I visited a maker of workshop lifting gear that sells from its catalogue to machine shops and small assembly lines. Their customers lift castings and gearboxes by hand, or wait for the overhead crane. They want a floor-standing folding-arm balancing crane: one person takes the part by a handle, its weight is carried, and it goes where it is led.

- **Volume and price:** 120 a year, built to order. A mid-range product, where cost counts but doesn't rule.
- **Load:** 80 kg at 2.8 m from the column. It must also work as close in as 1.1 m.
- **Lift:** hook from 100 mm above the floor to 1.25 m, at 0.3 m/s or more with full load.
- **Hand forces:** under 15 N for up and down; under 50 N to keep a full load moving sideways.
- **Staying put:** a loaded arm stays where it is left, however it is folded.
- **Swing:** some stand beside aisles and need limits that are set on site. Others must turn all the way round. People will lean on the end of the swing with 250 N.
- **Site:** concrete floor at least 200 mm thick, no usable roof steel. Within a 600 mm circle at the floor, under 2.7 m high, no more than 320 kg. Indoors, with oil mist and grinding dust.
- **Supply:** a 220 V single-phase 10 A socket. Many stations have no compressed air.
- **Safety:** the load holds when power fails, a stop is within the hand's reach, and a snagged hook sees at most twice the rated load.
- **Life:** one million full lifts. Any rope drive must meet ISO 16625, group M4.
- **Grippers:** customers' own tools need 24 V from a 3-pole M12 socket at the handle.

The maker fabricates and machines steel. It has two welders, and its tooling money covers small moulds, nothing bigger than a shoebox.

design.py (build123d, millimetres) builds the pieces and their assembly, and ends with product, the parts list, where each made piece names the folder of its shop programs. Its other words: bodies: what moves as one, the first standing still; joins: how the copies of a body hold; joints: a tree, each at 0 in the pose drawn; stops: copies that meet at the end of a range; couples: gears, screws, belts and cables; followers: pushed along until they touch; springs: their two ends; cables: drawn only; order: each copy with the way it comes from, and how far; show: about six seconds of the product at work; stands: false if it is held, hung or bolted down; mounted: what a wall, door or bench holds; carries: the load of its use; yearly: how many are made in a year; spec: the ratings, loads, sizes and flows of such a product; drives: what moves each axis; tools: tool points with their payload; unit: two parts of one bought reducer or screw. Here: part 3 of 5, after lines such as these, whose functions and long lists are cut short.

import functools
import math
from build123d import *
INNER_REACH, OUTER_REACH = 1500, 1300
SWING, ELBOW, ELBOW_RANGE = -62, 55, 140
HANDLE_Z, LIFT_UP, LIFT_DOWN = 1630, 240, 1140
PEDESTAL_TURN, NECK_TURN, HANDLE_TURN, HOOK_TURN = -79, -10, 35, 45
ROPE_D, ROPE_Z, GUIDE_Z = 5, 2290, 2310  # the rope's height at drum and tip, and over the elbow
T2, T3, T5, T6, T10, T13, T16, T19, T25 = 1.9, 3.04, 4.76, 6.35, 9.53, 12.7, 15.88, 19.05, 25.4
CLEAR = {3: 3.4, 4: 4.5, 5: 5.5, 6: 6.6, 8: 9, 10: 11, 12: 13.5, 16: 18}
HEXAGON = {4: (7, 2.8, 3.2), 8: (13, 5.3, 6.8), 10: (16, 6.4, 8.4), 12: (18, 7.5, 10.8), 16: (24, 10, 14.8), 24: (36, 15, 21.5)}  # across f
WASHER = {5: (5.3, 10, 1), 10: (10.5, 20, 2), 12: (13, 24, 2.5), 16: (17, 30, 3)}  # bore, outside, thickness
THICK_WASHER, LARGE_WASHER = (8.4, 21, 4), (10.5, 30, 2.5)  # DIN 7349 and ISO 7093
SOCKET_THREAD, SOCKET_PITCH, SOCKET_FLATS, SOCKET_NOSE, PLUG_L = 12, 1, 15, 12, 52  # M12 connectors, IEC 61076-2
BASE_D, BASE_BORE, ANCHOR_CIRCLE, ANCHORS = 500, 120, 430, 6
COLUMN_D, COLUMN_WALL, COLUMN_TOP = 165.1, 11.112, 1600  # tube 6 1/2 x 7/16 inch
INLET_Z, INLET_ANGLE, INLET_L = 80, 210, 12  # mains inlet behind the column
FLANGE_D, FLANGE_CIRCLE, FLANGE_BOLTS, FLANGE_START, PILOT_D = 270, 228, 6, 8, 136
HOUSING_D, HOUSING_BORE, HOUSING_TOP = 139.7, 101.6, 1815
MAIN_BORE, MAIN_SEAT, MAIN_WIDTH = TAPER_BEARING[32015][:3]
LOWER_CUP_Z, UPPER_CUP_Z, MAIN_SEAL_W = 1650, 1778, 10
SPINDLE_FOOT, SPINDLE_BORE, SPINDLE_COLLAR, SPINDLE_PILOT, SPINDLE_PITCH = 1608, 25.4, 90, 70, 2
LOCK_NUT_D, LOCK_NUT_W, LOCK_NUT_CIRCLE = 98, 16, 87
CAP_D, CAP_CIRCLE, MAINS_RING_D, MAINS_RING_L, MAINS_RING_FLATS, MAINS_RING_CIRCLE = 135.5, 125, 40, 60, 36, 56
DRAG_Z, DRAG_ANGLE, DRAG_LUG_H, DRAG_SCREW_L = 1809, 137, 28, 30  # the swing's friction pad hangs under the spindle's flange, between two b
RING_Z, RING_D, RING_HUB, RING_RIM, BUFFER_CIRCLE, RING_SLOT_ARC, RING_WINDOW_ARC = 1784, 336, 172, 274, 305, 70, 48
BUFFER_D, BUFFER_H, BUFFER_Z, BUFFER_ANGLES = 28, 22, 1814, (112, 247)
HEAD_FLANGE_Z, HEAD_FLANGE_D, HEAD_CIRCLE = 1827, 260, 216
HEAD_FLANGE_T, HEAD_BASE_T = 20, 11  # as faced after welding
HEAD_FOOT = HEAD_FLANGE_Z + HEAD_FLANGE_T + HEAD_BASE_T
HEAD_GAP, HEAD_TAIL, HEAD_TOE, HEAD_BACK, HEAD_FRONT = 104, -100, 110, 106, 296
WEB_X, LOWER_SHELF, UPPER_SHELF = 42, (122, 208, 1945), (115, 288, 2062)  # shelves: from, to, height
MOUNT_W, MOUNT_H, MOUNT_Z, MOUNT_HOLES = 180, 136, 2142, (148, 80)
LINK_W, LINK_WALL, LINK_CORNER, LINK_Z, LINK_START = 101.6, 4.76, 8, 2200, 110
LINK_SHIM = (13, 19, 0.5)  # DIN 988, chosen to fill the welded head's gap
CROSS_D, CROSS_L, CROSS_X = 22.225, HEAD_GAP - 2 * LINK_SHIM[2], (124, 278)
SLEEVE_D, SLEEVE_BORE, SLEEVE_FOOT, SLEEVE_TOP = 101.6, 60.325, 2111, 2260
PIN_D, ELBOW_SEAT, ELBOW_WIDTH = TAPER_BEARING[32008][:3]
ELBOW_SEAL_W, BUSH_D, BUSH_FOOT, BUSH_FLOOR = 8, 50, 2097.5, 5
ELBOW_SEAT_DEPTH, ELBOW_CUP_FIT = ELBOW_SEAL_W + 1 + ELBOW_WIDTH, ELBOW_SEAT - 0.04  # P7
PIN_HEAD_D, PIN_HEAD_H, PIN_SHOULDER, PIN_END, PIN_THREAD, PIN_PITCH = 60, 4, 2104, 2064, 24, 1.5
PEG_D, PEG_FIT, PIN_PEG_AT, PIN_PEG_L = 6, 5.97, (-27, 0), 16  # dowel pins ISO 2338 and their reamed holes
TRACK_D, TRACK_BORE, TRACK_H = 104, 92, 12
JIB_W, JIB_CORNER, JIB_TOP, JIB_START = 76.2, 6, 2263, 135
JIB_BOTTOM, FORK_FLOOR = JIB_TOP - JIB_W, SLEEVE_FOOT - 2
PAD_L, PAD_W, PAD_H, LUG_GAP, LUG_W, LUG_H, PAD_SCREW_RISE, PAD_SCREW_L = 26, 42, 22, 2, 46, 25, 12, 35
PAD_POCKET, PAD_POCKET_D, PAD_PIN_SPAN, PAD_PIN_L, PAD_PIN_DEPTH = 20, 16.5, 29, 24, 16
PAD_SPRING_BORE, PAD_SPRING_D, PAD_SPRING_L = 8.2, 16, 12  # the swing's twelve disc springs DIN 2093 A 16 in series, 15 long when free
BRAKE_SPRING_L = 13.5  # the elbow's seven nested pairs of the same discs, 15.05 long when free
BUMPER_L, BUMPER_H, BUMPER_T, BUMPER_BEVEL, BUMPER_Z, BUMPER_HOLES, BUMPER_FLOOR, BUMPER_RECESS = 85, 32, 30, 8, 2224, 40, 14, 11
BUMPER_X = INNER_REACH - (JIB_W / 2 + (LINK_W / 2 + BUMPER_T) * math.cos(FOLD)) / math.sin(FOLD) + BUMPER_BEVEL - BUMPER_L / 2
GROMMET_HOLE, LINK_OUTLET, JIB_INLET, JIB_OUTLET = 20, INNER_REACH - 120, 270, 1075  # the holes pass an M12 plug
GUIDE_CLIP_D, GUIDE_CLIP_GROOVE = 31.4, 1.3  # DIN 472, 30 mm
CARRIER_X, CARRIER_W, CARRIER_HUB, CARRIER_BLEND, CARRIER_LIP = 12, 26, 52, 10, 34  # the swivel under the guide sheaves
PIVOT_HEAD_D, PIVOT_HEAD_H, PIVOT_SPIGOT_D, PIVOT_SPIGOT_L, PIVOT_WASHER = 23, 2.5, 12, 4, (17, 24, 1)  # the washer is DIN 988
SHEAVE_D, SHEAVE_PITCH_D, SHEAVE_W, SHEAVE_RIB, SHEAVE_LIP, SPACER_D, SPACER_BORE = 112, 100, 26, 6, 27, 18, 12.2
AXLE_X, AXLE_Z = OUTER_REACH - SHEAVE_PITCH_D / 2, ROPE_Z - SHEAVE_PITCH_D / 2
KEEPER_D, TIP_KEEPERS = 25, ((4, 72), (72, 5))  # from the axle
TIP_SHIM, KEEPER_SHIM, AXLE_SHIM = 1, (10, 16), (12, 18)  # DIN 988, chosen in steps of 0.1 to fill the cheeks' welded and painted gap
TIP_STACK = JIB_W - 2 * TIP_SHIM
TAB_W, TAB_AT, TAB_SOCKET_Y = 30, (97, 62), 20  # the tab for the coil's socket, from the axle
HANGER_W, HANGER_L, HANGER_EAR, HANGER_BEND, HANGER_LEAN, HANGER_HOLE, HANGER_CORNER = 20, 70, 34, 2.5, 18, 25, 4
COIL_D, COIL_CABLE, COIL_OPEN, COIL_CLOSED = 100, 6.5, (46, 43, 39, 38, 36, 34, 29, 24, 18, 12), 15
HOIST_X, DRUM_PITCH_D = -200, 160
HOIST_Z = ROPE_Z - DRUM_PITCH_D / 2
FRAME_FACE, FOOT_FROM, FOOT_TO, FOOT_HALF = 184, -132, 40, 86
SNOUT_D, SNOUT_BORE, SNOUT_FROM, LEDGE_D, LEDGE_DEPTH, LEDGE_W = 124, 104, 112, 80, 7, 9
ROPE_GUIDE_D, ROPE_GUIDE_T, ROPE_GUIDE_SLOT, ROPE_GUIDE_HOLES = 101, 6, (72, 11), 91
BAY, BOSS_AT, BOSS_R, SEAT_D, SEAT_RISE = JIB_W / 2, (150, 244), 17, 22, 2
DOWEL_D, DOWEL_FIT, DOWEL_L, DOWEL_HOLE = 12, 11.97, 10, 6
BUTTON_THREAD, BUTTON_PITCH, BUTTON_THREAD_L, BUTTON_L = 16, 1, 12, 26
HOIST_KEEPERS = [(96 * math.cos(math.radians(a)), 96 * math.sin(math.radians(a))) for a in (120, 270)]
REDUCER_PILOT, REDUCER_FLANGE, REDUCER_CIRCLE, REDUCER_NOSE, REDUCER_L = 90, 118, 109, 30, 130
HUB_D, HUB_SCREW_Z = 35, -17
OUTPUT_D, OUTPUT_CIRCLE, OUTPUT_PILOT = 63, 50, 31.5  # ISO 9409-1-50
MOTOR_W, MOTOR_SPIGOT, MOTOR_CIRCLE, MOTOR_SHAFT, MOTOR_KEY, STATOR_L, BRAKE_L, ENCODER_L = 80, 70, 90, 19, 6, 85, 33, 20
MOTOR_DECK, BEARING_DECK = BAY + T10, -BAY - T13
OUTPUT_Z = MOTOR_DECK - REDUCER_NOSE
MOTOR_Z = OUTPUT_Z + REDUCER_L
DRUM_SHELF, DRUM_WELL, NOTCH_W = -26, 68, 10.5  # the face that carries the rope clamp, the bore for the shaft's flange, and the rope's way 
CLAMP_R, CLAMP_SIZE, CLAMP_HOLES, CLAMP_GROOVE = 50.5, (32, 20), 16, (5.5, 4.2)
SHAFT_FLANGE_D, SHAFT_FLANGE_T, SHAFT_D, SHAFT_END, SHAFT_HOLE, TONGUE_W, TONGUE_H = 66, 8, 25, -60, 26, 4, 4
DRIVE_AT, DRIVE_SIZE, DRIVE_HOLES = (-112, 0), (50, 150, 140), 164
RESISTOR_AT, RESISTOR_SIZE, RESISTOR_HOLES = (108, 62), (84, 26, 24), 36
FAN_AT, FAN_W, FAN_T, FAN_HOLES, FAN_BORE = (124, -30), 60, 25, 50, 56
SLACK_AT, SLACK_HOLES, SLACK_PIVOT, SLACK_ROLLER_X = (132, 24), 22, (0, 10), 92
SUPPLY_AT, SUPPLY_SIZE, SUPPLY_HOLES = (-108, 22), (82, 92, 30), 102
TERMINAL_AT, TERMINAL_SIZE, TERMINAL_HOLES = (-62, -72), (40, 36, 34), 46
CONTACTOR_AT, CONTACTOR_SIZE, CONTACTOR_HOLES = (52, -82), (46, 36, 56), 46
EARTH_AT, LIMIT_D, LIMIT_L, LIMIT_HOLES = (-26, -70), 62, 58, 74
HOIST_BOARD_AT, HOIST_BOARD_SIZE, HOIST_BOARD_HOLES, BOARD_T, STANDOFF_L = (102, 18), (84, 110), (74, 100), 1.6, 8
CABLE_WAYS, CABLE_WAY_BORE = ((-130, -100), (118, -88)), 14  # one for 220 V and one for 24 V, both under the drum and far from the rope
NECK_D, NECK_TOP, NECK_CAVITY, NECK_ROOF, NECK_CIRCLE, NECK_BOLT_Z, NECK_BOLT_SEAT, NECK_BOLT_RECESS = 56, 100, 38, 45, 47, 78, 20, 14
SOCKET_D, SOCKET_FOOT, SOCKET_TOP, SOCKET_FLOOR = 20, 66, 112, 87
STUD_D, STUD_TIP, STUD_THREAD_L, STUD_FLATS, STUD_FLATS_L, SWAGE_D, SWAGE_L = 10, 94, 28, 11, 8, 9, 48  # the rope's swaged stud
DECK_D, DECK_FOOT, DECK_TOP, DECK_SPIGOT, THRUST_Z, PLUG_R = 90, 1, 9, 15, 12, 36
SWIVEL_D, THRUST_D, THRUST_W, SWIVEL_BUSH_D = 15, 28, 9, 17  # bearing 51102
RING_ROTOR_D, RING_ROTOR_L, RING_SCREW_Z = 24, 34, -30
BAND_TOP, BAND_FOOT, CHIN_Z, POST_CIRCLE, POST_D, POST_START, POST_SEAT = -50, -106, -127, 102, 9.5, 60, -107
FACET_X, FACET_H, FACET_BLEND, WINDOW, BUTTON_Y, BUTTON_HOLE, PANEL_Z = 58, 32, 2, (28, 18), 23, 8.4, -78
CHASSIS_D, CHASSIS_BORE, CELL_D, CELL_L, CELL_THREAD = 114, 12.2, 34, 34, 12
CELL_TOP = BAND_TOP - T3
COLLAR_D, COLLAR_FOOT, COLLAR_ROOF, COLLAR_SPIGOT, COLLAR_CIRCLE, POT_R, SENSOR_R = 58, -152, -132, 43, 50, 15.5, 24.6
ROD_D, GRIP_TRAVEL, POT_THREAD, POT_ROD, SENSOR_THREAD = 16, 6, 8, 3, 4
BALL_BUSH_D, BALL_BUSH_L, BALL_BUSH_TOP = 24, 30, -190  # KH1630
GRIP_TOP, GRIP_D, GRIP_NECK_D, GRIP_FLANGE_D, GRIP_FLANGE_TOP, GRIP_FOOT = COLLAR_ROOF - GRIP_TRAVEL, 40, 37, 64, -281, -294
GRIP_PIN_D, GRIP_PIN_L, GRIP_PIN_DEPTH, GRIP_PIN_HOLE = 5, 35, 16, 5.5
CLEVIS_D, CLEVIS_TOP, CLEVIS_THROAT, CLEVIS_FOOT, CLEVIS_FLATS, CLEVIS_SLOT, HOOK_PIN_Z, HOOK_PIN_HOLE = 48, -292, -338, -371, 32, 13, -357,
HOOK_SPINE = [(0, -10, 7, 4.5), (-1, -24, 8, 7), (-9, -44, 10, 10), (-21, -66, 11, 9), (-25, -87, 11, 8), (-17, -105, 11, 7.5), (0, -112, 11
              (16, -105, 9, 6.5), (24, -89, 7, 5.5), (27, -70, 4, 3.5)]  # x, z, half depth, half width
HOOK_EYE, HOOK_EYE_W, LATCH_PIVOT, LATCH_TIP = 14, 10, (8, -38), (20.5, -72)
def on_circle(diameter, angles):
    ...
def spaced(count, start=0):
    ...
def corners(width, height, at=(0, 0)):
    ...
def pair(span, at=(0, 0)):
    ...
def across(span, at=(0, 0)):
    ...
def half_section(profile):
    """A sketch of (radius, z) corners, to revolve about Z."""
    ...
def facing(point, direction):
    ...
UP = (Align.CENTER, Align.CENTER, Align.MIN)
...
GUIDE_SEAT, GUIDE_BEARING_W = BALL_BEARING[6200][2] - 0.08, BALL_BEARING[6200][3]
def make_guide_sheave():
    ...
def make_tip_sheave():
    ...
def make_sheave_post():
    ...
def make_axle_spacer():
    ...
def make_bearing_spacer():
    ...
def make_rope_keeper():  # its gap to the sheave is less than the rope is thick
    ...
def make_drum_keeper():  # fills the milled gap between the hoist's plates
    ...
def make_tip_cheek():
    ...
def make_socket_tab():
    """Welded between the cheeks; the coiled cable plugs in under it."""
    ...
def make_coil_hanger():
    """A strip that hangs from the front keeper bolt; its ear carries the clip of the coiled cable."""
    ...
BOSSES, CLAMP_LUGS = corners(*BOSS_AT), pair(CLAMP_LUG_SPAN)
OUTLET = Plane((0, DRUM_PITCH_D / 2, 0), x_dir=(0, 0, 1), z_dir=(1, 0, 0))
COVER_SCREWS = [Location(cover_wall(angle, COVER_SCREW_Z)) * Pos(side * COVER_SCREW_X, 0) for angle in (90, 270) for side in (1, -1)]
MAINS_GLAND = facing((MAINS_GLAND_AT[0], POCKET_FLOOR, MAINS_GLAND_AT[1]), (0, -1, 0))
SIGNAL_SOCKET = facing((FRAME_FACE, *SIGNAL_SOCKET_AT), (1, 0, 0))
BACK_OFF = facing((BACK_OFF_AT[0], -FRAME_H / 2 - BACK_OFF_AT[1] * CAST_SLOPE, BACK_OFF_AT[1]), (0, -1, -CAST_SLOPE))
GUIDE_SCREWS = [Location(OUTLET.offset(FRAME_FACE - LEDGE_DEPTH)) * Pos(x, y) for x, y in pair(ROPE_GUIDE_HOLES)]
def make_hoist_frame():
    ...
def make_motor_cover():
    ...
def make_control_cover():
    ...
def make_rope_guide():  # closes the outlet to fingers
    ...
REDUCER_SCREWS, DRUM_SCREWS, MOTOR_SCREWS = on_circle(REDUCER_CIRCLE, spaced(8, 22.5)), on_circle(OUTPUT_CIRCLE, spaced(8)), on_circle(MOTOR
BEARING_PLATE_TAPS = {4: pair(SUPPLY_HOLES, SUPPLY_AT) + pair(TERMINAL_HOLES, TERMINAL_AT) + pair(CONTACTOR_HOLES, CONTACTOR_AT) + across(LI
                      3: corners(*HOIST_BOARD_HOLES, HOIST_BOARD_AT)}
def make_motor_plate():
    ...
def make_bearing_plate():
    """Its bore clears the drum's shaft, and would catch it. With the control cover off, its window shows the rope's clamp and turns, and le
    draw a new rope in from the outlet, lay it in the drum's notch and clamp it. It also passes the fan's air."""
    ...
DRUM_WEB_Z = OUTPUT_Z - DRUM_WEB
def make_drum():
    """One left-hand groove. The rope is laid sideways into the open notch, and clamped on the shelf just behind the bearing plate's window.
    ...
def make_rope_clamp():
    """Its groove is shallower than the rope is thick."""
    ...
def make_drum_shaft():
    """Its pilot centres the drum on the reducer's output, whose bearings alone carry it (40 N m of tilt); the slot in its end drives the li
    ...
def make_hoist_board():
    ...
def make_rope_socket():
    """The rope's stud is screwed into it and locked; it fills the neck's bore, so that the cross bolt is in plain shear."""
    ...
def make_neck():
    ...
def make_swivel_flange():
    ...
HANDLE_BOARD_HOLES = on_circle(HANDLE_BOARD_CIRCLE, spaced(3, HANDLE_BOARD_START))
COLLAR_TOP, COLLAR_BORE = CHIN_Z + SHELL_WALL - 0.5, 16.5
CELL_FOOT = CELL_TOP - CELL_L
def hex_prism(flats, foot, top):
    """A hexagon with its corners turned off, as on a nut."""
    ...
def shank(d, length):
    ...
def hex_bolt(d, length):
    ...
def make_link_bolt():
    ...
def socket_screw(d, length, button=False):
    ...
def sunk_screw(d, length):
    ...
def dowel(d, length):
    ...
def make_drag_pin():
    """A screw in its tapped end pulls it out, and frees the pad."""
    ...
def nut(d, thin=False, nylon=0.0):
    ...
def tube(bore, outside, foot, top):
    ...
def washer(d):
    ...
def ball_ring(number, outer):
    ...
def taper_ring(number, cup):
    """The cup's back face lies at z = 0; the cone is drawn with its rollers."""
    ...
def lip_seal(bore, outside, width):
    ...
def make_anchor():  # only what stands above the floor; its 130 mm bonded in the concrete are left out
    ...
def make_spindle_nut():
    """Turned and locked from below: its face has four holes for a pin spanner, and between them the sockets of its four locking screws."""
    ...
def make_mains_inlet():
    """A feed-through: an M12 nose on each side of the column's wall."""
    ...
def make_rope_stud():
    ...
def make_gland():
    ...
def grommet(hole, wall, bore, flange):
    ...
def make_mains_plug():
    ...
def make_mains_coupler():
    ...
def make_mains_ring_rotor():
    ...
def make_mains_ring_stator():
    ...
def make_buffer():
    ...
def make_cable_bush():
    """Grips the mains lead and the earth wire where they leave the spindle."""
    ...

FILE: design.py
def make_reducer_housing():
    adapter = REDUCER_L - REDUCER_NOSE
    with BuildPart() as housing:
        revolve(half_section([(OUTPUT_D / 2 + 0.03, -24), (REDUCER_PILOT / 2 - 0.02, -24, 1), (REDUCER_PILOT / 2 - 0.02, 0), (REDUCER_FLANGE / 2, 0), (REDUCER_FLANGE / 2, 8),
                              (47.5, 8),
                              (47.5, adapter - 32), (OUTPUT_D / 2 + 0.03, adapter - 32)]), Axis.Z)
        with BuildSketch(Plane.XY.offset(adapter - 32)):
            RectangleRounded(MOTOR_W, MOTOR_W, 4)
            Circle(HUB_D / 2 + 0.03, mode=Mode.SUBTRACT)
        extrude(amount=32)
        with Locations(facing((0, 0, adapter + HUB_SCREW_Z), (1, 0, 0))):
            Cylinder(4, MOTOR_W, align=UP, mode=Mode.SUBTRACT)  # way in for the hub's screw
        with Locations((0, 0, adapter)):
            Cylinder(MOTOR_SPIGOT / 2 + 0.02, 4, align=DOWN, mode=Mode.SUBTRACT)
            with Locations(*MOTOR_SCREWS):
                Cylinder(3, 16, align=DOWN, mode=Mode.SUBTRACT)
        with Locations(*REDUCER_SCREWS):
            Cylinder(CLEAR[5] / 2, 8, align=UP, mode=Mode.SUBTRACT)
    return housing.part


def make_reducer_output():
    """The output flange with its planet carrier."""
    with BuildPart() as output:
        revolve(half_section([(OUTPUT_PILOT / 2, 0, 0.5), (OUTPUT_D / 2, 0, 0.5), (OUTPUT_D / 2, 97.9), (7, 97.9), (7, 50), (0, 50), (0, 6), (OUTPUT_PILOT / 2, 6)]), Axis.Z)
        with Locations(*DRUM_SCREWS):
            Cylinder(3, 14, align=UP, mode=Mode.SUBTRACT)
    return output.part


def make_reducer_input():
    """The sun pinion, with its keyed hub for the motor's shaft."""
    with BuildPart() as hub:
        revolve(half_section([(0, -76), (6.9, -76), (6.9, -32), (HUB_D / 2, -32), (HUB_D / 2, -5), (MOTOR_SHAFT / 2, -5, 0.5), (MOTOR_SHAFT / 2, -30), (0, -30)]), Axis.Z)
        with Locations((-MOTOR_SHAFT / 2, 0, -30)):
            Box(MOTOR_KEY - 0.4, MOTOR_KEY, 25, align=UP, mode=Mode.SUBTRACT)
        with Locations(facing((0, 0, HUB_SCREW_Z), (1, 0, 0))):
            Cylinder(2.5, HUB_D, align=UP, mode=Mode.SUBTRACT)
    return hub.part


def motor_section():
    with BuildSketch() as section:
        RectangleRounded(MOTOR_W, MOTOR_W, 4)
        with Locations(*on_circle(MOTOR_CIRCLE + 10, spaced(4, 45))):
            Circle(11, mode=Mode.SUBTRACT)
    return section.sketch


def make_motor_stator():
    with BuildPart() as stator:
        with BuildSketch():
            RectangleRounded(MOTOR_W, MOTOR_W, 4)
            with Locations(*MOTOR_SCREWS):
                Circle(CLEAR[6] / 2, mode=Mode.SUBTRACT)
        extrude(amount=8)
        extrude(Plane.XY.offset(8) * motor_section(), amount=STATOR_L - 8)
        Cylinder(MOTOR_SPIGOT / 2, 3, align=DOWN)
        with Locations((0, MOTOR_W / 2 + 6, STATOR_L - 22)):
            Box(26, 12, 24)
        revolve(half_section([(0, -3), (MOTOR_SHAFT / 2 + 0.03, -3), (MOTOR_SHAFT / 2 + 0.03, 14), (21, 14), (21, STATOR_L - 10), (7.53, STATOR_L - 10), (7.53, STATOR_L),
                              (0, STATOR_L)]), Axis.Z, mode=Mode.SUBTRACT)
    return stator.part


def make_motor_rotor():
    tail = STATOR_L + BRAKE_L + 8
    with BuildPart() as rotor:
        revolve(half_section([(0, -29), (MOTOR_SHAFT / 2, -29, 0.5), (MOTOR_SHAFT / 2, 14.1), (20.5, 14.1), (20.5, STATOR_L - 10.1), (7.5, STATOR_L - 10.1), (7.5, tail),
                              (0, tail)]), Axis.Z)
        with Locations((0.5 - MOTOR_SHAFT / 2, 0, -27)):
            Box(MOTOR_KEY, MOTOR_KEY, 20, align=UP)  # key DIN 6885, 6 x 6
    return rotor.part


def make_motor_brake():
    with BuildPart() as brake:
        extrude(motor_section(), amount=BRAKE_L)
        Cylinder(7.6, BRAKE_L, align=UP, mode=Mode.SUBTRACT)
        with Locations((0, -MOTOR_W / 2 - 5, BRAKE_L / 2)):
            Box(14, 10, 16)
    return brake.part


def make_motor_encoder():
    with BuildPart() as encoder:
        revolve(half_section([(7.6, 0), (34, 0), (34, ENCODER_L, 3), (0, ENCODER_L), (0, 9), (7.6, 9)]), Axis.Z)
        with Locations((0, 38, ENCODER_L / 2)):
            Box(20, 12, 12)
    return encoder.part


def footed_box(size, span, hole):
    """A case on a foot plate with a screw hole at each end."""
    with BuildPart() as case:
        with BuildSketch():
            RectangleRounded(min(size[0], 24), span + 12, 3)
            with Locations(*pair(span)):
                Circle(CLEAR[hole] / 2, mode=Mode.SUBTRACT)
        extrude(amount=3)
        with BuildSketch():
            RectangleRounded(*size[:2], 2)
        extrude(amount=size[2])
    return case.part


def make_servo_drive():
    width, length, depth = DRIVE_SIZE
    with BuildPart() as drive:
        add(footed_box(DRIVE_SIZE, DRIVE_HOLES, 5))
        with Locations(*[(width / 2, 0, z) for z in range(14, 100, 10)]):
            Box(28, length, 6, mode=Mode.SUBTRACT)  # between the fins
        with Locations((-11, 0, depth), (11, 0, depth)):
            Box(14, length - 30, 12, align=UP)  # plug rows
    return drive.part


def make_braking_resistor():
    with BuildPart() as resistor:
        add(footed_box(RESISTOR_SIZE, RESISTOR_HOLES, 4))
        with Locations(*[(0, y, RESISTOR_SIZE[2]) for y in (-8, 0, 8)]):
            Box(RESISTOR_SIZE[0], 4, 8, mode=Mode.SUBTRACT)
    return resistor.part


def make_fan():
    with BuildPart() as fan:
        with BuildSketch():
            RectangleRounded(FAN_W, FAN_W, 5)
            Circle(FAN_BORE / 2, mode=Mode.SUBTRACT)
            with Locations(*corners(FAN_HOLES, FAN_HOLES)):
                Circle(CLEAR[4] / 2, mode=Mode.SUBTRACT)
        extrude(amount=FAN_T)
        Cylinder(14, FAN_T - 2, align=UP)
        with Locations(Rot(0, 0, 0), Rot(0, 0, 90)):
            Box(FAN_W - 2, 3, 2, align=UP)
        with Locations(*[Rot(0, 0, a) * Pos(19.5, 0, FAN_T / 2) * Rot(40, 0, 0) for a in spaced(7)]):
            Box(13, 14, 1.2)
    return fan.part


def make_limit_switch():
    with BuildPart() as case:
        add(footed_box((24, 24, 3), LIMIT_HOLES, 4))
        revolve(half_section([(0, 0), (LIMIT_D / 2, 0), (LIMIT_D / 2, LIMIT_L, 4), (0, LIMIT_L)]), Axis.Z)
        Cylinder(16, 14, align=UP, mode=Mode.SUBTRACT)
        Cylinder(4.03, 40, align=UP, mode=Mode.SUBTRACT)
    return case.part


def make_limit_shaft():
    start = BEARING_DECK - SHAFT_END
    with BuildPart() as shaft:
        revolve(half_section([(0, start + 0.3), (8, start + 0.3), (8, 13.9), (4, 13.9), (4, 39.9), (0, 39.9)]), Axis.Z)
        with Locations((0, 0, start + 0.3)):
            Box(15, TONGUE_W - 0.5, TONGUE_H - 0.2, align=DOWN)
    return shaft.part


ROPE_RISE = (GUIDE_Z - ROPE_Z) / (INNER_REACH - HOIST_X)
SLACK_ROLLER = (SLACK_ROLLER_X - SLACK_AT[0], DRUM_PITCH_D / 2 + SLACK_ROLLER_X * ROPE_RISE - ROPE_D / 2 - 6 - SLACK_AT[1])


def make_slack_switch():
    with BuildPart() as switch:
        Box(32, 34, 16, align=DOWN)
        with Locations(*across(SLACK_HOLES)):
            Cylinder(CLEAR[4] / 2, 16, align=DOWN, mode=Mode.SUBTRACT)
        with Locations((*SLACK_PIVOT, -1.9)):
            Box(32, 14, 2.7, align=DOWN, mode=Mode.SUBTRACT)
            Cylinder(2, 2.7, align=DOWN)
    return switch.part


def make_slack_lever():
    """The taut rope holds its long roller down; when the rope goes slack, the lever rises and stops the lowering."""
    with BuildPart() as lever:
        with BuildSketch(Plane.XY.offset(-2)):
            SlotCenterPoint((Vector(SLACK_PIVOT) + Vector(SLACK_ROLLER)) / 2, SLACK_ROLLER, 8)
            with Locations(SLACK_PIVOT):
                Circle(2.03, mode=Mode.SUBTRACT)
        extrude(amount=-2.5)
        with Locations((*SLACK_ROLLER, -4)):
            Cylinder(6, 2 * BAY - 10, align=DOWN)
    return lever.part


def make_standoff():
    with BuildPart() as standoff:
        add(hex_prism(5.5, 0, STANDOFF_L))
        revolve(shank(3, 5), Axis.Z)
        with Locations((0, 0, STANDOFF_L)):
            Cylinder(1.5, 6, align=DOWN, mode=Mode.SUBTRACT)
    return standoff.part


def make_ball_bush():  # drawn with its balls
    return turned([(ROD_D / 2 + 0.01, 0), (BALL_BUSH_D / 2, 0, 0.5), (BALL_BUSH_D / 2, BALL_BUSH_L, 0.5), (ROD_D / 2 + 0.01, BALL_BUSH_L)])


def circlip(bore, outside, gap):
    with BuildPart() as clip:
        add(tube(bore, outside, -1.2, 0))
        with Locations((outside / 2, 0)):
            Box(12, gap, 4, mode=Mode.SUBTRACT)
    return clip.part


def make_handle_ring_stator():
    with BuildPart() as stator:
        add(footed_box((9, 9, 3), NECK_CIRCLE, 3))
        Cylinder(17.5, 26, align=UP)
        Cylinder(12.03, 26, align=UP, mode=Mode.SUBTRACT)
    return stator.part


def make_handle_ring_rotor():
    with BuildPart() as rotor:
        add(tube(SWIVEL_D, RING_ROTOR_D, -RING_ROTOR_L, 0))
        with Locations(facing((0, 0, RING_SCREW_Z), (1, 0, 0))):
            Cylinder(1.5, RING_ROTOR_D, align=UP, mode=Mode.SUBTRACT)
    return rotor.part


def set_screw(d, length):
    with BuildPart() as screw:
        revolve(shank(d, length), Axis.Z)
        with BuildSketch():
            RegularPolygon(d / 4, 6, major_radius=False)
        extrude(amount=-0.65 * d, mode=Mode.SUBTRACT)
    return screw.part


def make_socket_nose():
    return turned([(0, 0), (6, 0), (6, SOCKET_NOSE), (4, SOCKET_NOSE), (4, 4), (0, 4)])


@functools.cache
def make_panel_socket():
    """An M12 socket: its threaded tail goes through the wall."""
    with BuildPart() as socket:
        Cylinder(SOCKET_THREAD / 2, SOCKET_NOSE, align=DOWN)
        add(hex_prism(SOCKET_FLATS, 0, 3))
        add(make_socket_nose())
    return socket.part


@functools.cache
def make_plug():
    return turned([(0, 5), (3.95, 5), (3.95, SOCKET_NOSE), (6, SOCKET_NOSE), (6, 4), (7.4, 4), (7.4, 20), (6.5, 22), (6.5, 42), (4.5, PLUG_L), (0, PLUG_L)])

def make_stop_button():
    return turned([(0, -26), (7, -26), (7, -12), (8, -12), (8, 0), (11, 0), (11, 4), (7, 4), (7, 8), (14.5, 9), (14.5, 17, 2.5), (0, 18)])


def make_back_off_button():
    r = BUTTON_THREAD / 2
    with BuildPart() as button:
        add(hex_prism(19, 0, 3))
        revolve(half_section([(0, -BUTTON_L), (r - 1, -BUTTON_L), (r - 1, -BUTTON_THREAD_L), (r, -BUTTON_THREAD_L), (r, 6, 0.5), (6, 6), (6, 5), (0, 5)]), Axis.Z)
    return button.part


def make_push_button():
    return turned([(0, -18), (3, -18), (3, -12), (4, -12), (4, 0), (5.5, 0), (5.5, 1.5), (4, 1.5), (4, 3.5, 0.6), (0, 3.5)])


def panel_nut(d, flats):
    with BuildPart() as body:
        add(hex_prism(flats, 0, 3))
        Cylinder(d / 2, 10, mode=Mode.SUBTRACT)
    return body.part


def make_display():
    with BuildPart() as display:
        Box(2, WINDOW[0] + 5, WINDOW[1] + 5, align=(Align.MIN, Align.CENTER, Align.CENTER))
        Box(11, WINDOW[0] - 0.6, WINDOW[1] - 0.6, align=(Align.MAX, Align.CENTER, Align.CENTER))
    return display.part


def make_load_cell():
    with BuildPart() as cell:
        revolve(half_section([(0, CELL_FOOT), (CELL_D / 2, CELL_FOOT, 1), (CELL_D / 2, CELL_TOP, 1), (0, CELL_TOP)]), Axis.Z)
        with Locations((0, 0, CELL_TOP), (0, 0, CELL_FOOT)):
            Cylinder(CELL_THREAD / 2, 30, mode=Mode.SUBTRACT)
    return cell.part


def make_pot_body():
    return turned([(1.53, -7), (4, -7), (4, 0), (5, 0), (5, 27, 0.5), (0, 27), (0, 22), (1.53, 22)])


def make_pot_rod():
    foot = GRIP_TOP - COLLAR_TOP
    return turned([(0, foot), (POT_ROD / 2, foot, 0.6), (POT_ROD / 2, 12), (0, 12)])


def make_grip_pin():
    r, grooved = GRIP_PIN_D / 2, GRIP_PIN_D / 2 + 0.04  # the ridges of its grooved half are drawn as a band
    return turned([(0, 0), (grooved, 0, 0.5), (grooved, GRIP_PIN_DEPTH - 2), (r, GRIP_PIN_DEPTH - 1), (r, GRIP_PIN_L, 0.6), (0, GRIP_PIN_L)])


def make_hand_sensor():
    return turned([(0, COLLAR_FOOT + 1), (2, COLLAR_FOOT + 1), (2, CHIN_Z), (2.8, CHIN_Z), (2.8, CHIN_Z + 6), (0, CHIN_Z + 6)])


@functools.cache
def make_hook():
    spine = Edge.make_spline([Vector(x, 0, z) for x, z, *_ in HOOK_SPINE])
    sections = []
    for x, z, depth, width in HOOK_SPINE:
        along = spine.tangent_at(spine.param_at_point(Vector(x, 0, z)))
        sections.append(Plane((x, 0, z), x_dir=(0, 1, 0), z_dir=along) * Wire([Edge.make_ellipse(width, depth)]))
    with BuildPart() as hook:
        add(Solid.make_loft(sections))
        with Locations(facing((0, 0, 0), (0, 1, 0))):
            Cylinder(HOOK_EYE / 2 + 8, HOOK_EYE_W)
            Cylinder(HOOK_EYE / 2, CLEVIS_SLOT, mode=Mode.SUBTRACT)
        with Locations(facing((LATCH_PIVOT[0] - 2.5, 0, LATCH_PIVOT[1]), (0, 1, 0))):
            Cylinder(7, 8)
        with Locations(facing((LATCH_PIVOT[0], 0, LATCH_PIVOT[1]), (0, 1, 0))):
            Cylinder(1.5, 14)
    return hook.part


def make_hook_latch():
    length = math.dist(LATCH_PIVOT, LATCH_TIP)
    lean = math.degrees(math.atan2(LATCH_TIP[1] - LATCH_PIVOT[1], LATCH_TIP[0] - LATCH_PIVOT[0]))
    with BuildPart() as latch:
        with BuildSketch(Plane.XZ):
            with Locations(Pos(*LATCH_PIVOT) * Rot(0, 0, lean) * Pos(length / 2, 0)):
                SlotCenterToCenter(length, 6)
            with Locations(LATCH_PIVOT):
                Circle(1.53, mode=Mode.SUBTRACT)
        extrude(amount=6, both=True)
        with Locations(facing((LATCH_PIVOT[0], 0, LATCH_PIVOT[1]), (0, 1, 0))):
            Cylinder(11, 8.4, mode=Mode.SUBTRACT)
    return latch.part


HANGER_BOLT = Pos(AXLE_X + TIP_KEEPERS[1][0], 0, AXLE_Z + TIP_KEEPERS[1][1]) * Rot(0, HANGER_LEAN, 0)
HANGER_PLACES = [HANGER_BOLT * Rot(0, 0, turn) * Pos(0, -JIB_W / 2 - T6, 0) * Rot(90, 0, 0) for turn in (0, 180)]
CLIP_R, CLIP_REACH = COIL_CABLE / 2 + 1, JIB_W / 2 + T6 + HANGER_HOLE - COIL_D / 2
COIL_HEAD = HANGER_BOLT * Pos(0, 0, -HANGER_L - T2 - CLIP_R)  # the plane of the clipped top turn
COIL_PITCHES = [*COIL_OPEN, *[COIL_CABLE + 0.6] * COIL_CLOSED]


def coil_point(eighth):
    """A point of the coiled cable, from the middle of its top turn; it winds clockwise from the front."""
    x, y = on_circle(COIL_D, [-45 * eighth])[0]
    turn, part = divmod(max(eighth - 7, 0), 8)
    drop = sum(COIL_PITCHES[:turn]) + part / 8 * COIL_PITCHES[min(turn, len(COIL_PITCHES) - 1)]
    lean = math.radians(HANGER_LEAN) * min(max((23 - eighth) / 16, 0), 1)
    return Vector(x * math.cos(lean), y, x * math.sin(lean) - drop)


COIL_END = 8 * len(COIL_PITCHES) + 2


@functools.cache
def make_coiled_cable():
    """Hangs open from the tip and lies bunched on the handle."""
    path = Edge.make_spline([coil_point(k) for k in range(COIL_END + 1)])
    return Solid.sweep(Face(Wire.make_circle(COIL_CABLE / 2, Plane(coil_point(0), z_dir=path.tangent_at(0)))), Wire([path]), is_frenet=True)


def make_cable_clip():
    with BuildPart() as clip:
        with BuildSketch(Plane.YZ):
            with Locations((CLIP_REACH, -CLIP_R)):
                Circle(CLIP_R)
            with Locations((-5, 0)):
                Rectangle(CLIP_REACH + 5, 2, align=(Align.MIN, Align.MAX))
            with Locations((CLIP_REACH, -CLIP_R)):
                Circle(COIL_CABLE / 2 + 0.15, mode=Mode.SUBTRACT)
        extrude(amount=4, both=True)
        Cylinder(CLEAR[4] / 2, 6, mode=Mode.SUBTRACT)
    return clip.part


# ---------------------------------------------------------------- where the links stand

PEDESTAL = Rot(0, 0, PEDESTAL_TURN)
INNER = Rot(0, 0, SWING)
ELBOW_AXIS = INNER * Pos(INNER_REACH, 0, 0)
OUTER = ELBOW_AXIS * Rot(0, 0, ELBOW)
CARRIER = OUTER * Pos(CARRIER_X, 0, 0) * Rot(0, 0, -ELBOW / 2)
HOIST = INNER * Pos(HOIST_X, 0, HOIST_Z) * Rot(90, 0, 0)
PLUMB = Pos((OUTER * Pos(OUTER_REACH, 0, HANDLE_Z)).position)
NECK, HANDLE = PLUMB * Rot(0, 0, NECK_TURN), PLUMB * Rot(0, 0, HANDLE_TURN)
CLEVIS = HANDLE * Rot(0, 0, HOOK_TURN)
HOOK_PIN = CLEVIS * Pos(0, 0, HOOK_PIN_Z)
HOOK = HOOK_PIN * Pos(0, 0, 5 - HOOK_EYE / 2)
COIL = OUTER * Pos(COIL_HEAD.position)
AXLE = OUTER * Pos(AXLE_X, 0, AXLE_Z) * UPRIGHT
MOTOR_SIDE, CONTROL_SIDE = HOIST * Pos(0, 0, MOTOR_DECK), HOIST * Pos(0, 0, BEARING_DECK)
HOIST_BOARD = CONTROL_SIDE * Pos(*HOIST_BOARD_AT, -STANDOFF_L) * FLIP
HANDLE_BOARD = HANDLE * Pos(0, 0, CELL_TOP - STANDOFF_L) * FLIP
COUPLER = INNER * Pos(-200, 30, 1935) * Rot(0, 28, 0)
MAINS_INLET = PEDESTAL * Rot(0, 0, INLET_ANGLE) * facing((COLUMN_D / 2, 0, INLET_Z), (1, 0, 0))
DRAG = INNER * Rot(0, 0, DRAG_ANGLE)
PAD_SCREW, DRAG_SCREW = OUTER * Pos(TRACK_D / 2, 0, FORK_FLOOR + PAD_SCREW_RISE) * ALONG, DRAG * Pos(HOUSING_NECK / 2, 0, DRAG_Z) * ALONG
POWER_PLUGS = [MAINS_INLET, MAINS_INLET * Pos(0, 0, -INLET_L) * FLIP, PEDESTAL * Pos(0, 0, SPINDLE_FOOT - MAINS_RING_L) * FLIP]
SOCKET_TAB = OUTER * Pos(AXLE_X + TAB_AT[0], 0, AXLE_Z + TAB_AT[1])
HANDLE_SOCKETS = [NECK * Pos(-PLUG_R, 0, DECK_TOP), HOIST * SIGNAL_SOCKET, SOCKET_TAB * Pos(0, TAB_SOCKET_Y, 0) * FLIP]
FLOOR_LEAD = [(190, 680, 4), (80, 720, 4), (40, 440, 4), (-190, 380, 4), (-420, 190, 4), (-590, 330, 4), (-520, 640, 12), (-400, 950, 12), (-550, 1000, 4),
              (-590, 630, 4), (-400, 580, 4), (-350, 1020, 4), (-80, 1190, 4), (-80, 560, 4), (20, 620, 4), (110, 1100, 4), (480, 1600, 4), (600, 1420, 4),
              (400, 830, 4), (270, 670, 4), (180, 830, 4), (260, 1160, 4), (90, 1220, 14), (20, 1000, 18)]  # where the mains lead lies
MAINS_PLUG = facing(FLOOR_LEAD[-1], (FLOOR_LEAD[-1][0] - FLOOR_LEAD[-2][0], FLOOR_LEAD[-1][1] - FLOOR_LEAD[-2][1], 0))


def at(frame, points, z=0.0, turn=Pos()):
    return [frame * Pos(x, y, z) * turn for x, y in points]


FLANGE_AT, BUFFER_AT = on_circle(FLANGE_CIRCLE, spaced(FLANGE_BOLTS, FLANGE_START)), on_circle(BUFFER_CIRCLE, BUFFER_ANGLES)
MOUNT_AT, HEAD_HALF, CHEEK_OUT = corners(*MOUNT_HOLES, (0, MOUNT_Z)), HEAD_GAP / 2 + T10, JIB_W / 2 + T6
BUMPER_PLACES = [INNER * Pos(BUMPER_X, 0, BUMPER_Z) * Rot(tilt, 0, 0) * Pos(0, 0, LINK_W / 2) for tilt in (90, -90)]
CLIP_PLACES = [place * Pos(0, -HANGER_L - T2, HANGER_HOLE) * Rot(-90, 0, 0) for place in HANGER_PLACES]
PLATE_SCREWS, ROPE_CLAMP = at(MOTOR_SIDE, BOSSES) + at(CONTROL_SIDE, BOSSES, 0, FLIP), HOIST * Pos(0, CLAMP_R, DRUM_SHELF) * Rot(0, 0, 90) * FLIP
SWIVEL_CAP = PEDESTAL * Pos(0, 0, COLUMN_TOP - T3)
EARTH_POINTS = [CONTROL_SIDE * Pos(*EARTH_AT) * FLIP, SWIVEL_CAP * Pos(*HOUSING_EARTH) * FLIP, INNER * Pos(*SPINDLE_EARTH, SPINDLE_TOP)]
KEEPER_SPREAD = (0, T2)  # the hangers lie under the front bolt

if __name__ == "__main__":
    gusset, side_plate, mounting_plate = make_base_gusset(), make_side_plate(), make_mounting_plate()
    fork_gusset, cheek, keeper, anchor = make_fork_gusset(), make_tip_cheek(), make_rope_keeper(), make_anchor()
    guide_sheave, bumper, hanger, standoff, link_grommet = make_guide_sheave(), make_bumper(), make_coil_hanger(), make_standoff(), grommet(GROMMET_HOLE, LINK_WALL, 7, 26)
    assembly = Compound(children=[
        PEDESTAL * make_base_plate(),  # Base plate-1
        PEDESTAL * Rot(0, 0, INLET_ANGLE) * make_column(),  # Column-1
        *[PEDESTAL * Rot(0, 0, a) * Pos(COLUMN_D / 2, T10 / 2, T16) * UPRIGHT * gusset for a in spaced(ANCHORS)],  # Base gusset
        PEDESTAL * Rot(0, 0, FLANGE_START) * Pos(0, 0, COLUMN_TOP) * make_column_flange(),  # Column flange-1
        *[p * anchor for p in at(PEDESTAL, ANCHOR_AT)],  # Anchor
        *[p * washer(16) for p in at(PEDESTAL, ANCHOR_AT, T16)],  # Anchor washer
        *[p * nut(16) for k in (0, 1) for p in at(PEDESTAL, ANCHOR_AT, T16 + WASHER[16][2] + k * HEXAGON[16][2])],  # Anchor nut
        MAINS_INLET * make_mains_inlet(),  # Mains inlet-1
        *[p * make_plug() for p in POWER_PLUGS],  # Power plug
        HOIST * MAINS_GLAND * make_gland(),  # Gland-1
        MAINS_PLUG * make_mains_plug(),  # Mains plug-1
        *[p * hex_bolt(12, 70) for p in at(PEDESTAL, FLANGE_AT, COLUMN_TOP + 2 * T25 + 2.5)],  # Flange bolt
        *[p * washer(12) for z in (COLUMN_TOP + 2 * T25, COLUMN_TOP - 2.5) for p in at(PEDESTAL, FLANGE_AT, z)],  # Flange washer
        *[p * nut(12) for p in at(PEDESTAL, FLANGE_AT, COLUMN_TOP - 2.5, FLIP)],  # Flange nut
        PEDESTAL * make_swivel_housing(),  # Swivel housing-1
        PEDESTAL * Rot(0, 0, FLANGE_START) * Pos(0, 0, COLUMN_TOP + T25) * make_housing_flange(),  # Housing flange-1
        PEDESTAL * Pos(0, 0, RING_COLLAR_Z) * make_ring_collar(),  # Ring collar-1
        PEDESTAL * Pos(0, 0, RING_Z) * make_stop_ring(),  # Stop ring-1
        *[p * socket_screw(10, 20, button=True) for p in at(PEDESTAL, RING_SCREWS, RING_COLLAR_Z, FLIP)],  # Stop ring screw
        *[p * make_stop_post() for p in at(PEDESTAL, BUFFER_AT, RING_Z + T13)],  # Stop post
        *[p * make_buffer() for p in at(PEDESTAL, BUFFER_AT, BUFFER_Z)],  # Buffer
        *[p * tube(*LARGE_WASHER[:2], -LARGE_WASHER[2], 0) for p in at(PEDESTAL, BUFFER_AT, RING_Z)],  # Buffer washer
        *[p * nut(10) for p in at(PEDESTAL, BUFFER_AT, RING_Z - LARGE_WASHER[2], FLIP)],  # Buffer nut
        *[p * taper_ring(32015, True) for p in (Pos(0, 0, UPPER_CUP_Z), Pos(0, 0, LOWER_CUP_Z) * FLIP)],  # Main bearing cup
        *[p * taper_ring(32015, False) for p in (Pos(0, 0, UPPER_CUP_Z), Pos(0, 0, LOWER_CUP_Z) * FLIP)],  # Main bearing cone
        Pos(0, 0, HOUSING_TOP - MAIN_SEAL_W) * lip_seal(SPINDLE_COLLAR, MAIN_SEAT, MAIN_SEAL_W),  # Main seal-1
        INNER * make_spindle(),  # Spindle-1
        Pos(0, 0, LOWER_CUP_Z - MAIN_WIDTH - LOCK_NUT_W) * make_spindle_nut(),  # Spindle nut-1
        INNER * Pos(0, 0, SPINDLE_FOOT) * make_mains_ring_rotor(),  # Mains ring rotor-1
        PEDESTAL * Pos(0, 0, SPINDLE_FOOT) * make_mains_ring_stator(),  # Mains ring stator-1
        *[p * socket_screw(4, 10) for p in at(INNER, MAINS_RING_SCREWS, SPINDLE_FOOT - 3, FLIP)],  # Mains ring screw
        SWIVEL_CAP * make_swivel_cap(),  # Swivel cap-1
        *[p * socket_screw(4, 10) for p in at(PEDESTAL, CAP_SCREWS, COLUMN_TOP - T3, FLIP)],  # Cap screw
        INNER * Pos(0, 0, SPINDLE_TOP) * make_cable_bush(),  # Cable bush-1
        INNER * Pos(0, 0, HEAD_FLANGE_Z) * make_spindle_flange(),  # Spindle flange-1
        DRAG_SCREW * Pos(0, DRAG_DROP, LUG_X) * Rot(0, 0, 180) * make_drag_lug(),  # Drag lug-1
        DRAG * Pos(0, 0, DRAG_Z - PAD_H / 2) * make_drag_pad(),  # Drag pad-1
        *[p * make_drag_pin() for p in at(DRAG_SCREW, PAD_PINS, LUG_BACK - PAD_PIN_L)],  # Drag pin
        DRAG_SCREW * Pos(0, 0, DRAG_SCREW_TIP + DRAG_SCREW_L) * socket_screw(8, DRAG_SCREW_L),  # Drag screw-1
        DRAG_SCREW * Pos(0, 0, LUG_BACK) * nut(8),  # Drag nut-1
        INNER * Rot(0, 0, 180) * Pos(0, 0, HEAD_FLANGE_Z - T10) * make_stop_finger(),  # Stop finger-1
        *[p * washer(10) for p in at(INNER, FINGER_SCREW_AT, HEAD_FLANGE_Z - T10, FLIP)],  # Finger washer
        *[p * socket_screw(10, 25) for p in at(INNER, FINGER_SCREW_AT, HEAD_FLANGE_Z - T10 - 2, FLIP)],  # Finger screw
        INNER * Pos(0, 0, HEAD_FLANGE_Z + HEAD_FLANGE_T) * make_head_base(),  # Head base-1
        *[INNER * Pos(0, y, 0) * UPRIGHT * side_plate for y in (-HEAD_GAP / 2, HEAD_HALF)],  # Side plate
        INNER * Pos(WEB_X + T6, 0, HEAD_FOOT) * Rot(0, -90, 0) * make_head_web(),  # Head web-1
        INNER * Pos(0, T6 / 2, 0) * UPRIGHT * make_head_rib(),  # Head rib-1
        INNER * Pos(LOWER_SHELF[0], 0, LOWER_SHELF[2]) * make_lower_shelf(),  # Lower shelf-1
        INNER * Pos(UPPER_SHELF[0], 0, UPPER_SHELF[2]) * make_upper_shelf(),  # Upper shelf-1
        *[p * hex_bolt(12, 50) for p in at(INNER, HEAD_BOLT_AT, HEAD_FOOT + 2.5)],  # Head bolt
        *[p * washer(12) for z in (HEAD_FOOT, HEAD_FLANGE_Z - 2.5) for p in at(INNER, HEAD_BOLT_AT, z)],  # Head washer
        *[p * nut(12) for p in at(INNER, HEAD_BOLT_AT, HEAD_FLANGE_Z - 2.5, FLIP)],  # Head nut
        *[INNER * Pos(x, 0, MOUNT_Z) * ALONG * mounting_plate for x in (HEAD_BACK - T10, BRACKET_TO, BRACKET_FROM - T10)],  # Mounting plate
        INNER * Pos(0, 0, MOUNT_Z) * make_bracket_tube(),  # Bracket tube-1
        *[p * hex_bolt(10, 40) for p in at(INNER * ALONG, MOUNT_AT, HEAD_BACK)],  # Bracket bolt
        *[p * washer(10) for z in (BRACKET_TO - 2, BRACKET_FROM) for p in at(INNER * ALONG, MOUNT_AT, z)],  # Bracket washer
        *[p * nut(10) for p in at(INNER * ALONG, MOUNT_AT, BRACKET_TO - 2, FLIP)],  # Bracket nut
        *[p * socket_screw(10, 30) for p in at(INNER * ALONG, MOUNT_AT, BRACKET_FROM + 2)],  # Hoist screw
        INNER * Pos(0, 0, LINK_Z) * make_inner_link(),  # Inner link-1
        *[p * make_cross_sleeve() for p in at(INNER * UPRIGHT, LINK_BOLT_AT)],  # Cross sleeve
        *[p * tube(*LINK_SHIM[:2], 0, LINK_SHIM[2]) for z in (CROSS_L / 2, -HEAD_GAP / 2) for p in at(INNER * UPRIGHT, LINK_BOLT_AT, z)],  # Link shim
        *[p * make_link_bolt() for p in at(INNER * UPRIGHT, LINK_BOLT_AT, -HEAD_HALF, FLIP)],  # Link bolt
        *[p * washer(12) for p in at(INNER * UPRIGHT, LINK_BOLT_AT, HEAD_HALF)],  # Link washer
        *[p * nut(12, nylon=3.6) for p in at(INNER * UPRIGHT, LINK_BOLT_AT, HEAD_HALF + 2.5)],  # Link nut
        ELBOW_AXIS * make_elbow_sleeve(),  # Elbow sleeve-1
        ELBOW_AXIS * Pos(0, 0, SLEEVE_FOOT) * make_brake_ring(),  # Brake ring-1
        *[p * bumper for p in BUMPER_PLACES],  # Bumper
        *[p * socket_screw(5, 20) for place in BUMPER_PLACES for p in at(place, across(BUMPER_HOLES), BUMPER_FLOOR + WASHER[5][2])],  # Bumper screw
        *[p * washer(5) for place in BUMPER_PLACES for p in at(place, across(BUMPER_HOLES), BUMPER_FLOOR)],  # Bumper washer
        *[p * link_grommet for p in (INNER * Pos(LINK_OUTLET, 0, LINK_Z - LINK_W / 2), *at(OUTER, [(JIB_INLET, 0), (JIB_OUTLET, 0)], JIB_BOTTOM))],  # Grommet
        *[ELBOW_AXIS * p * taper_ring(32008, True) for p in (Pos(0, 0, SLEEVE_TOP - ELBOW_SEAT_DEPTH), Pos(0, 0, SLEEVE_FOOT + ELBOW_SEAT_DEPTH) * FLIP)],  # Elbow bearing cup
        *[ELBOW_AXIS * p * taper_ring(32008, False) for p in (Pos(0, 0, SLEEVE_TOP - ELBOW_SEAT_DEPTH), Pos(0, 0, SLEEVE_FOOT + ELBOW_SEAT_DEPTH) * FLIP)],  # Elbow bearing cone
        *[ELBOW_AXIS * p * lip_seal(BUSH_D, ELBOW_SEAT, ELBOW_SEAL_W) for p in (Pos(0, 0, SLEEVE_TOP - ELBOW_SEAL_W), Pos(0, 0, SLEEVE_FOOT + ELBOW_SEAL_W) * FLIP)],  # Elbow seal
        OUTER * make_elbow_spacer(),  # Elbow spacer-1
        OUTER * make_elbow_bush(),  # Elbow bush-1
        OUTER * make_elbow_pin(),  # Elbow pin-1
        OUTER * Pos(*PIN_PEG_AT, JIB_TOP) * dowel(PEG_D, PIN_PEG_L),  # Elbow dowel-1
        OUTER * Pos(0, 0, BUSH_FOOT) * FLIP * nut(PIN_THREAD, nylon=7.2),  # Elbow nut-1
        OUTER * Pos(0, 0, JIB_TOP - JIB_W / 2) * make_outer_link(),  # Outer link-1
        OUTER * Pos(0, 0, JIB_TOP) * make_upper_fork_plate(),  # Upper fork plate-1
        OUTER * Pos(0, 0, FORK_FLOOR - T10) * make_lower_fork_plate(),  # Lower fork plate-1
        *[OUTER * Pos(0, y, 0) * UPRIGHT * fork_gusset for y in (JIB_CORNER + T5 - JIB_W / 2, JIB_W / 2 - JIB_CORNER)],  # Fork gusset
        OUTER * Pos(JIB_START - T5, 0, FORK_FLOOR) * ALONG * make_fork_web(),  # Fork web-1
        PAD_SCREW * Pos(0, -PAD_SCREW_RISE, LUG_X) * make_brake_lug(),  # Brake lug-1
        OUTER * Pos(0, 0, FORK_FLOOR + PAD_SCREW_RISE - PAD_H / 2) * make_brake_pad(),  # Brake pad-1
        *[p * dowel(PEG_D, PAD_PIN_L) for p in at(PAD_SCREW, PAD_PINS, LUG_BACK - PAD_PIN_L)],  # Pad pin
        *[p * Pos(0, 0, x - T3) * make_spring_seat() for p, tip in ((PAD_SCREW, PAD_SCREW_TIP), (DRAG_SCREW, DRAG_SCREW_TIP)) for x in (PAD_SPRING_X, tip)],  # Spring seat
        PAD_SCREW * Pos(0, 0, PAD_SPRING_X) * tube(PAD_SPRING_BORE, PAD_SPRING_D, 0, BRAKE_SPRING_L),  # Brake spring-1
        DRAG_SCREW * Pos(0, 0, PAD_SPRING_X) * tube(PAD_SPRING_BORE, PAD_SPRING_D, 0, PAD_SPRING_L),  # Pad spring-1
        PAD_SCREW * Pos(0, 0, PAD_SCREW_TIP + PAD_SCREW_L) * socket_screw(8, PAD_SCREW_L),  # Pad screw-1
        PAD_SCREW * Pos(0, 0, LUG_BACK) * nut(8),  # Pad nut-1
        CARRIER * Pos(0, 0, PIN_TOP) * tube(*PIVOT_WASHER[:2], 0, PIVOT_WASHER[2]),  # Pivot washer-1
        CARRIER * Pos(0, 0, CARRIER_Z) * make_sheave_carrier(),  # Sheave carrier-1
        CARRIER * Pos(0, 0, CARRIER_Z) * ball_ring(3203, False),  # Carrier bearing inner-1
        CARRIER * Pos(0, 0, CARRIER_Z) * ball_ring(3203, True),  # Carrier bearing outer-1
        CARRIER * make_carrier_pivot(),  # Carrier pivot-1
        CARRIER * Pos(0, 0, PIVOT_TOP) * sunk_screw(8, 40),  # Pivot screw-1
        *[p * make_sheave_post() for p in at(CARRIER, GUIDE_AT, CARRIER_TOP)],  # Sheave post
        *[p * guide_sheave for p in at(CARRIER, GUIDE_AT, GUIDE_Z)],  # Guide sheave
        *[p * ball_ring(6200, False) for p in at(CARRIER, GUIDE_AT, GUIDE_Z - GUIDE_BEARING_W / 2)],  # Guide bearing inner
        *[p * ball_ring(6200, True) for p in at(CARRIER, GUIDE_AT, GUIDE_Z - GUIDE_BEARING_W / 2)],  # Guide bearing outer
        *[p * circlip(26.5, GUIDE_CLIP_D, 7) for p in at(CARRIER, GUIDE_AT, GUIDE_Z - GUIDE_BEARING_W / 2)],  # Guide circlip
        *[p * socket_screw(10, 30, button=True) for p in at(CARRIER, GUIDE_AT, GUIDE_Z + GUIDE_BEARING_W / 2)],  # Guide screw
        *[OUTER * Pos(AXLE_X, y, 0) * UPRIGHT * cheek for y in (-JIB_W / 2, CHEEK_OUT)],  # Tip cheek
        SOCKET_TAB * make_socket_tab(),  # Socket tab-1
        SOCKET_TAB * Pos(0, TAB_SOCKET_Y, T3) * panel_nut(SOCKET_THREAD, SOCKET_FLATS),  # Tab nut-1
        AXLE * make_tip_sheave(),  # Tip sheave-1
        *[AXLE * side * Pos(0, 0, SHEAVE_RIB / 2) * ball_ring(6201, False) for side in (Pos(), FLIP)],  # Tip bearing inner
        *[AXLE * side * Pos(0, 0, SHEAVE_RIB / 2) * ball_ring(6201, True) for side in (Pos(), FLIP)],  # Tip bearing outer
        AXLE * Pos(0, 0, -SHEAVE_RIB / 2) * make_bearing_spacer(),  # Bearing spacer-1
        *[AXLE * side * Pos(0, 0, SHEAVE_W / 2) * make_axle_spacer() for side in (Pos(), FLIP)],  # Axle spacer
        *[AXLE * side * Pos(0, 0, TIP_STACK / 2) * tube(*AXLE_SHIM, 0, TIP_SHIM) for side in (Pos(), FLIP)],  # Axle shim
        AXLE * Pos(0, 0, -CHEEK_OUT) * FLIP * socket_screw(12, 110),  # Axle bolt-1

        AXLE * Pos(0, 0, CHEEK_OUT) * washer(12),  # Axle washer-1
        AXLE * Pos(0, 0, CHEEK_OUT + 2.5) * nut(12, nylon=3.6),  # Axle nut-1
        *[p * keeper for p in at(AXLE, TIP_KEEPERS)],  # Rope keeper
        *[p * side * Pos(0, 0, TIP_STACK / 2) * tube(*KEEPER_SHIM, 0, TIP_SHIM) for p in at(AXLE, TIP_KEEPERS) for side in (Pos(), FLIP)],  # Keeper shim
        *[p * make_drum_keeper() for p in at(HOIST, HOIST_KEEPERS)],  # Drum keeper
        *[p * socket_screw(10, 110) for p in [AXLE * Pos(*xy, -CHEEK_OUT - t) * FLIP for xy, t in zip(TIP_KEEPERS, KEEPER_SPREAD)] + at(CONTROL_SIDE, HOIST_KEEPERS, 0, FLIP)],  # Keeper bolt
        *[p * nut(10, nylon=3) for p in [AXLE * Pos(*xy, CHEEK_OUT + t) for xy, t in zip(TIP_KEEPERS, KEEPER_SPREAD)] + at(MOTOR_SIDE, HOIST_KEEPERS)],  # Keeper nut
        *[OUTER * p * hanger for p in HANGER_PLACES],  # Coil hanger
        *[OUTER * p * make_cable_clip() for p in CLIP_PLACES],  # Cable clip
        *[OUTER * p * Pos(0, 0, -2) * FLIP * socket_screw(4, 10) for p in CLIP_PLACES],  # Clip screw
        *[OUTER * p * Pos(0, 0, T2) * nut(4) for p in CLIP_PLACES],  # Clip nut
        COIL * make_coiled_cable(),  # Coiled cable-1
        HOIST * make_hoist_frame(),  # Hoist frame-1
        HOIST * make_motor_cover(),  # Motor cover-1
        HOIST * FLIP * make_control_cover(),  # Control cover-1
        *[HOIST * side * p * socket_screw(4, 10, button=True) for side in (Pos(), FLIP) for p in COVER_SCREWS],  # Cover screw
        HOIST * Location(OUTLET.offset(FRAME_FACE - LEDGE_DEPTH)) * make_rope_guide(),  # Rope guide-1
        *[HOIST * p * Pos(0, 0, ROPE_GUIDE_T) * socket_screw(4, 16, button=True) for p in GUIDE_SCREWS],  # Rope guide screw
        HOIST * Pos(0, 0, BAY) * make_motor_plate(),  # Motor plate-1
        CONTROL_SIDE * make_bearing_plate(),  # Bearing plate-1
        *[p * grommet(GROMMET_HOLE, T10, CABLE_WAY_BORE, 26) for p in at(MOTOR_SIDE, CABLE_WAYS, 0, FLIP)],  # Motor plate grommet
        *[p * grommet(GROMMET_HOLE, T13, CABLE_WAY_BORE, 26) for p in at(CONTROL_SIDE, CABLE_WAYS)],  # Bearing plate grommet
        *[p * tube(8.4, DOWEL_D, -DOWEL_L / 2, DOWEL_L / 2) for z in (BAY, -BAY) for p in at(HOIST, BOSSES[::2], z)],  # Ring dowel
        *[p * tube(*THICK_WASHER[:2], 0, THICK_WASHER[2]) for p in PLATE_SCREWS],  # Plate washer
        *[p * Pos(0, 0, THICK_WASHER[2]) * socket_screw(8, 35) for p in PLATE_SCREWS],  # Plate screw
        MOTOR_SIDE * make_reducer_housing(),  # Reducer housing-1
        HOIST * Pos(0, 0, OUTPUT_Z) * make_reducer_output(),  # Reducer output-1
        HOIST * Pos(0, 0, MOTOR_Z) * make_reducer_input(),  # Reducer input-1
        *[p * socket_screw(5, 16) for p in at(MOTOR_SIDE, REDUCER_SCREWS, 8)],  # Reducer screw
        HOIST * facing((MOTOR_SHAFT / 2 + 6, 0, MOTOR_Z + HUB_SCREW_Z), (1, 0, 0)) * set_screw(5, 6),  # Hub screw-1
        HOIST * Pos(0, 0, MOTOR_Z) * make_motor_stator(),  # Motor stator-1
        HOIST * Pos(0, 0, MOTOR_Z) * make_motor_rotor(),  # Motor rotor-1
        HOIST * Pos(0, 0, MOTOR_Z + STATOR_L) * make_motor_brake(),  # Motor brake-1
        HOIST * Pos(0, 0, MOTOR_Z + STATOR_L + BRAKE_L) * make_motor_encoder(),  # Motor encoder-1
        *[p * socket_screw(6, 20) for p in at(HOIST, MOTOR_SCREWS, MOTOR_Z + 8)],  # Motor screw
        HOIST * make_drum(),  # Drum-1
        HOIST * make_drum_shaft(),  # Drum shaft-1
        *[p * socket_screw(6, 30) for p in at(HOIST, DRUM_SCREWS, DRUM_WEB_Z - SHAFT_FLANGE_T, FLIP)],  # Drum screw
        ROPE_CLAMP * make_rope_clamp(),  # Rope clamp-1
        *[p * sunk_screw(6, 20) for p in at(ROPE_CLAMP, across(CLAMP_HOLES), T10)],  # Rope clamp screw
        CONTROL_SIDE * FLIP * Rot(0, 0, 90) * make_limit_switch(),  # Limit switch-1
        CONTROL_SIDE * FLIP * make_limit_shaft(),  # Limit switch shaft-1
        HOIST * BACK_OFF * make_back_off_button(),  # Back-off button-1
        HOIST * Pos(*SLACK_AT, BAY) * make_slack_switch(),  # Slack switch-1
        HOIST * Pos(*SLACK_AT, BAY) * make_slack_lever(),  # Slack lever-1
        *[p * socket_screw(4, 25) for p in at(HOIST, across(SLACK_HOLES, SLACK_AT), BAY - 16, FLIP)],  # Slack switch screw
        MOTOR_SIDE * Pos(*DRIVE_AT) * make_servo_drive(),  # Servo drive-1
        *[p * socket_screw(5, 12) for p in at(MOTOR_SIDE, pair(DRIVE_HOLES, DRIVE_AT), 3)],  # Drive screw
        MOTOR_SIDE * Pos(*RESISTOR_AT) * make_braking_resistor(),  # Braking resistor-1
        *[p * socket_screw(4, 10) for p in at(MOTOR_SIDE, pair(RESISTOR_HOLES, RESISTOR_AT), 3)],  # Resistor screw
        MOTOR_SIDE * Pos(*FAN_AT) * make_fan(),  # Fan-1
        *[p * socket_screw(4, 30) for p in at(MOTOR_SIDE, corners(FAN_HOLES, FAN_HOLES, FAN_AT), FAN_T)],  # Fan screw
        CONTROL_SIDE * Pos(*SUPPLY_AT) * FLIP * footed_box(SUPPLY_SIZE, SUPPLY_HOLES, 4),  # Power supply-1
        CONTROL_SIDE * Pos(*TERMINAL_AT) * FLIP * footed_box(TERMINAL_SIZE, TERMINAL_HOLES, 4),  # Fused terminal-1
        CONTROL_SIDE * Pos(*CONTACTOR_AT) * FLIP * footed_box(CONTACTOR_SIZE, CONTACTOR_HOLES, 4),  # Contactor-1
        *[p * socket_screw(4, 10) for p in at(CONTROL_SIDE, BEARING_PLATE_TAPS[4][:-1], -3, FLIP)],  # Control screw
        *[p * tube(4.3, 9, 0, 3) for p in EARTH_POINTS],  # Earth lug
        *[p * Pos(0, 0, 3) * socket_screw(4, 12) for p in EARTH_POINTS],  # Earth screw
        *[p * standoff for p in at(CONTROL_SIDE, BEARING_PLATE_TAPS[3], 0, FLIP) + at(HANDLE, HANDLE_BOARD_HOLES, CELL_TOP, FLIP)],  # Standoff
        HOIST_BOARD * make_hoist_board(),  # Hoist board-1
        *[p * socket_screw(3, 6) for p in at(HOIST_BOARD, corners(*HOIST_BOARD_HOLES), BOARD_T) + at(HANDLE_BOARD, HANDLE_BOARD_HOLES, BOARD_T)],  # Board screw
        COUPLER * make_mains_coupler(),  # Mains coupler-1
        NECK * make_rope_stud(),  # Rope stud-1
        NECK * Pos(0, 0, SOCKET_TOP) * nut(STUD_D, thin=True),  # Stud nut-1
        NECK * make_rope_socket(),  # Rope socket-1
        NECK * make_neck(),  # Neck-1
        NECK * facing((0, -NECK_BOLT_SEAT, NECK_BOLT_Z), (0, -1, 0)) * socket_screw(8, 45),  # Neck bolt-1
        NECK * make_swivel_flange(),  # Swivel flange-1
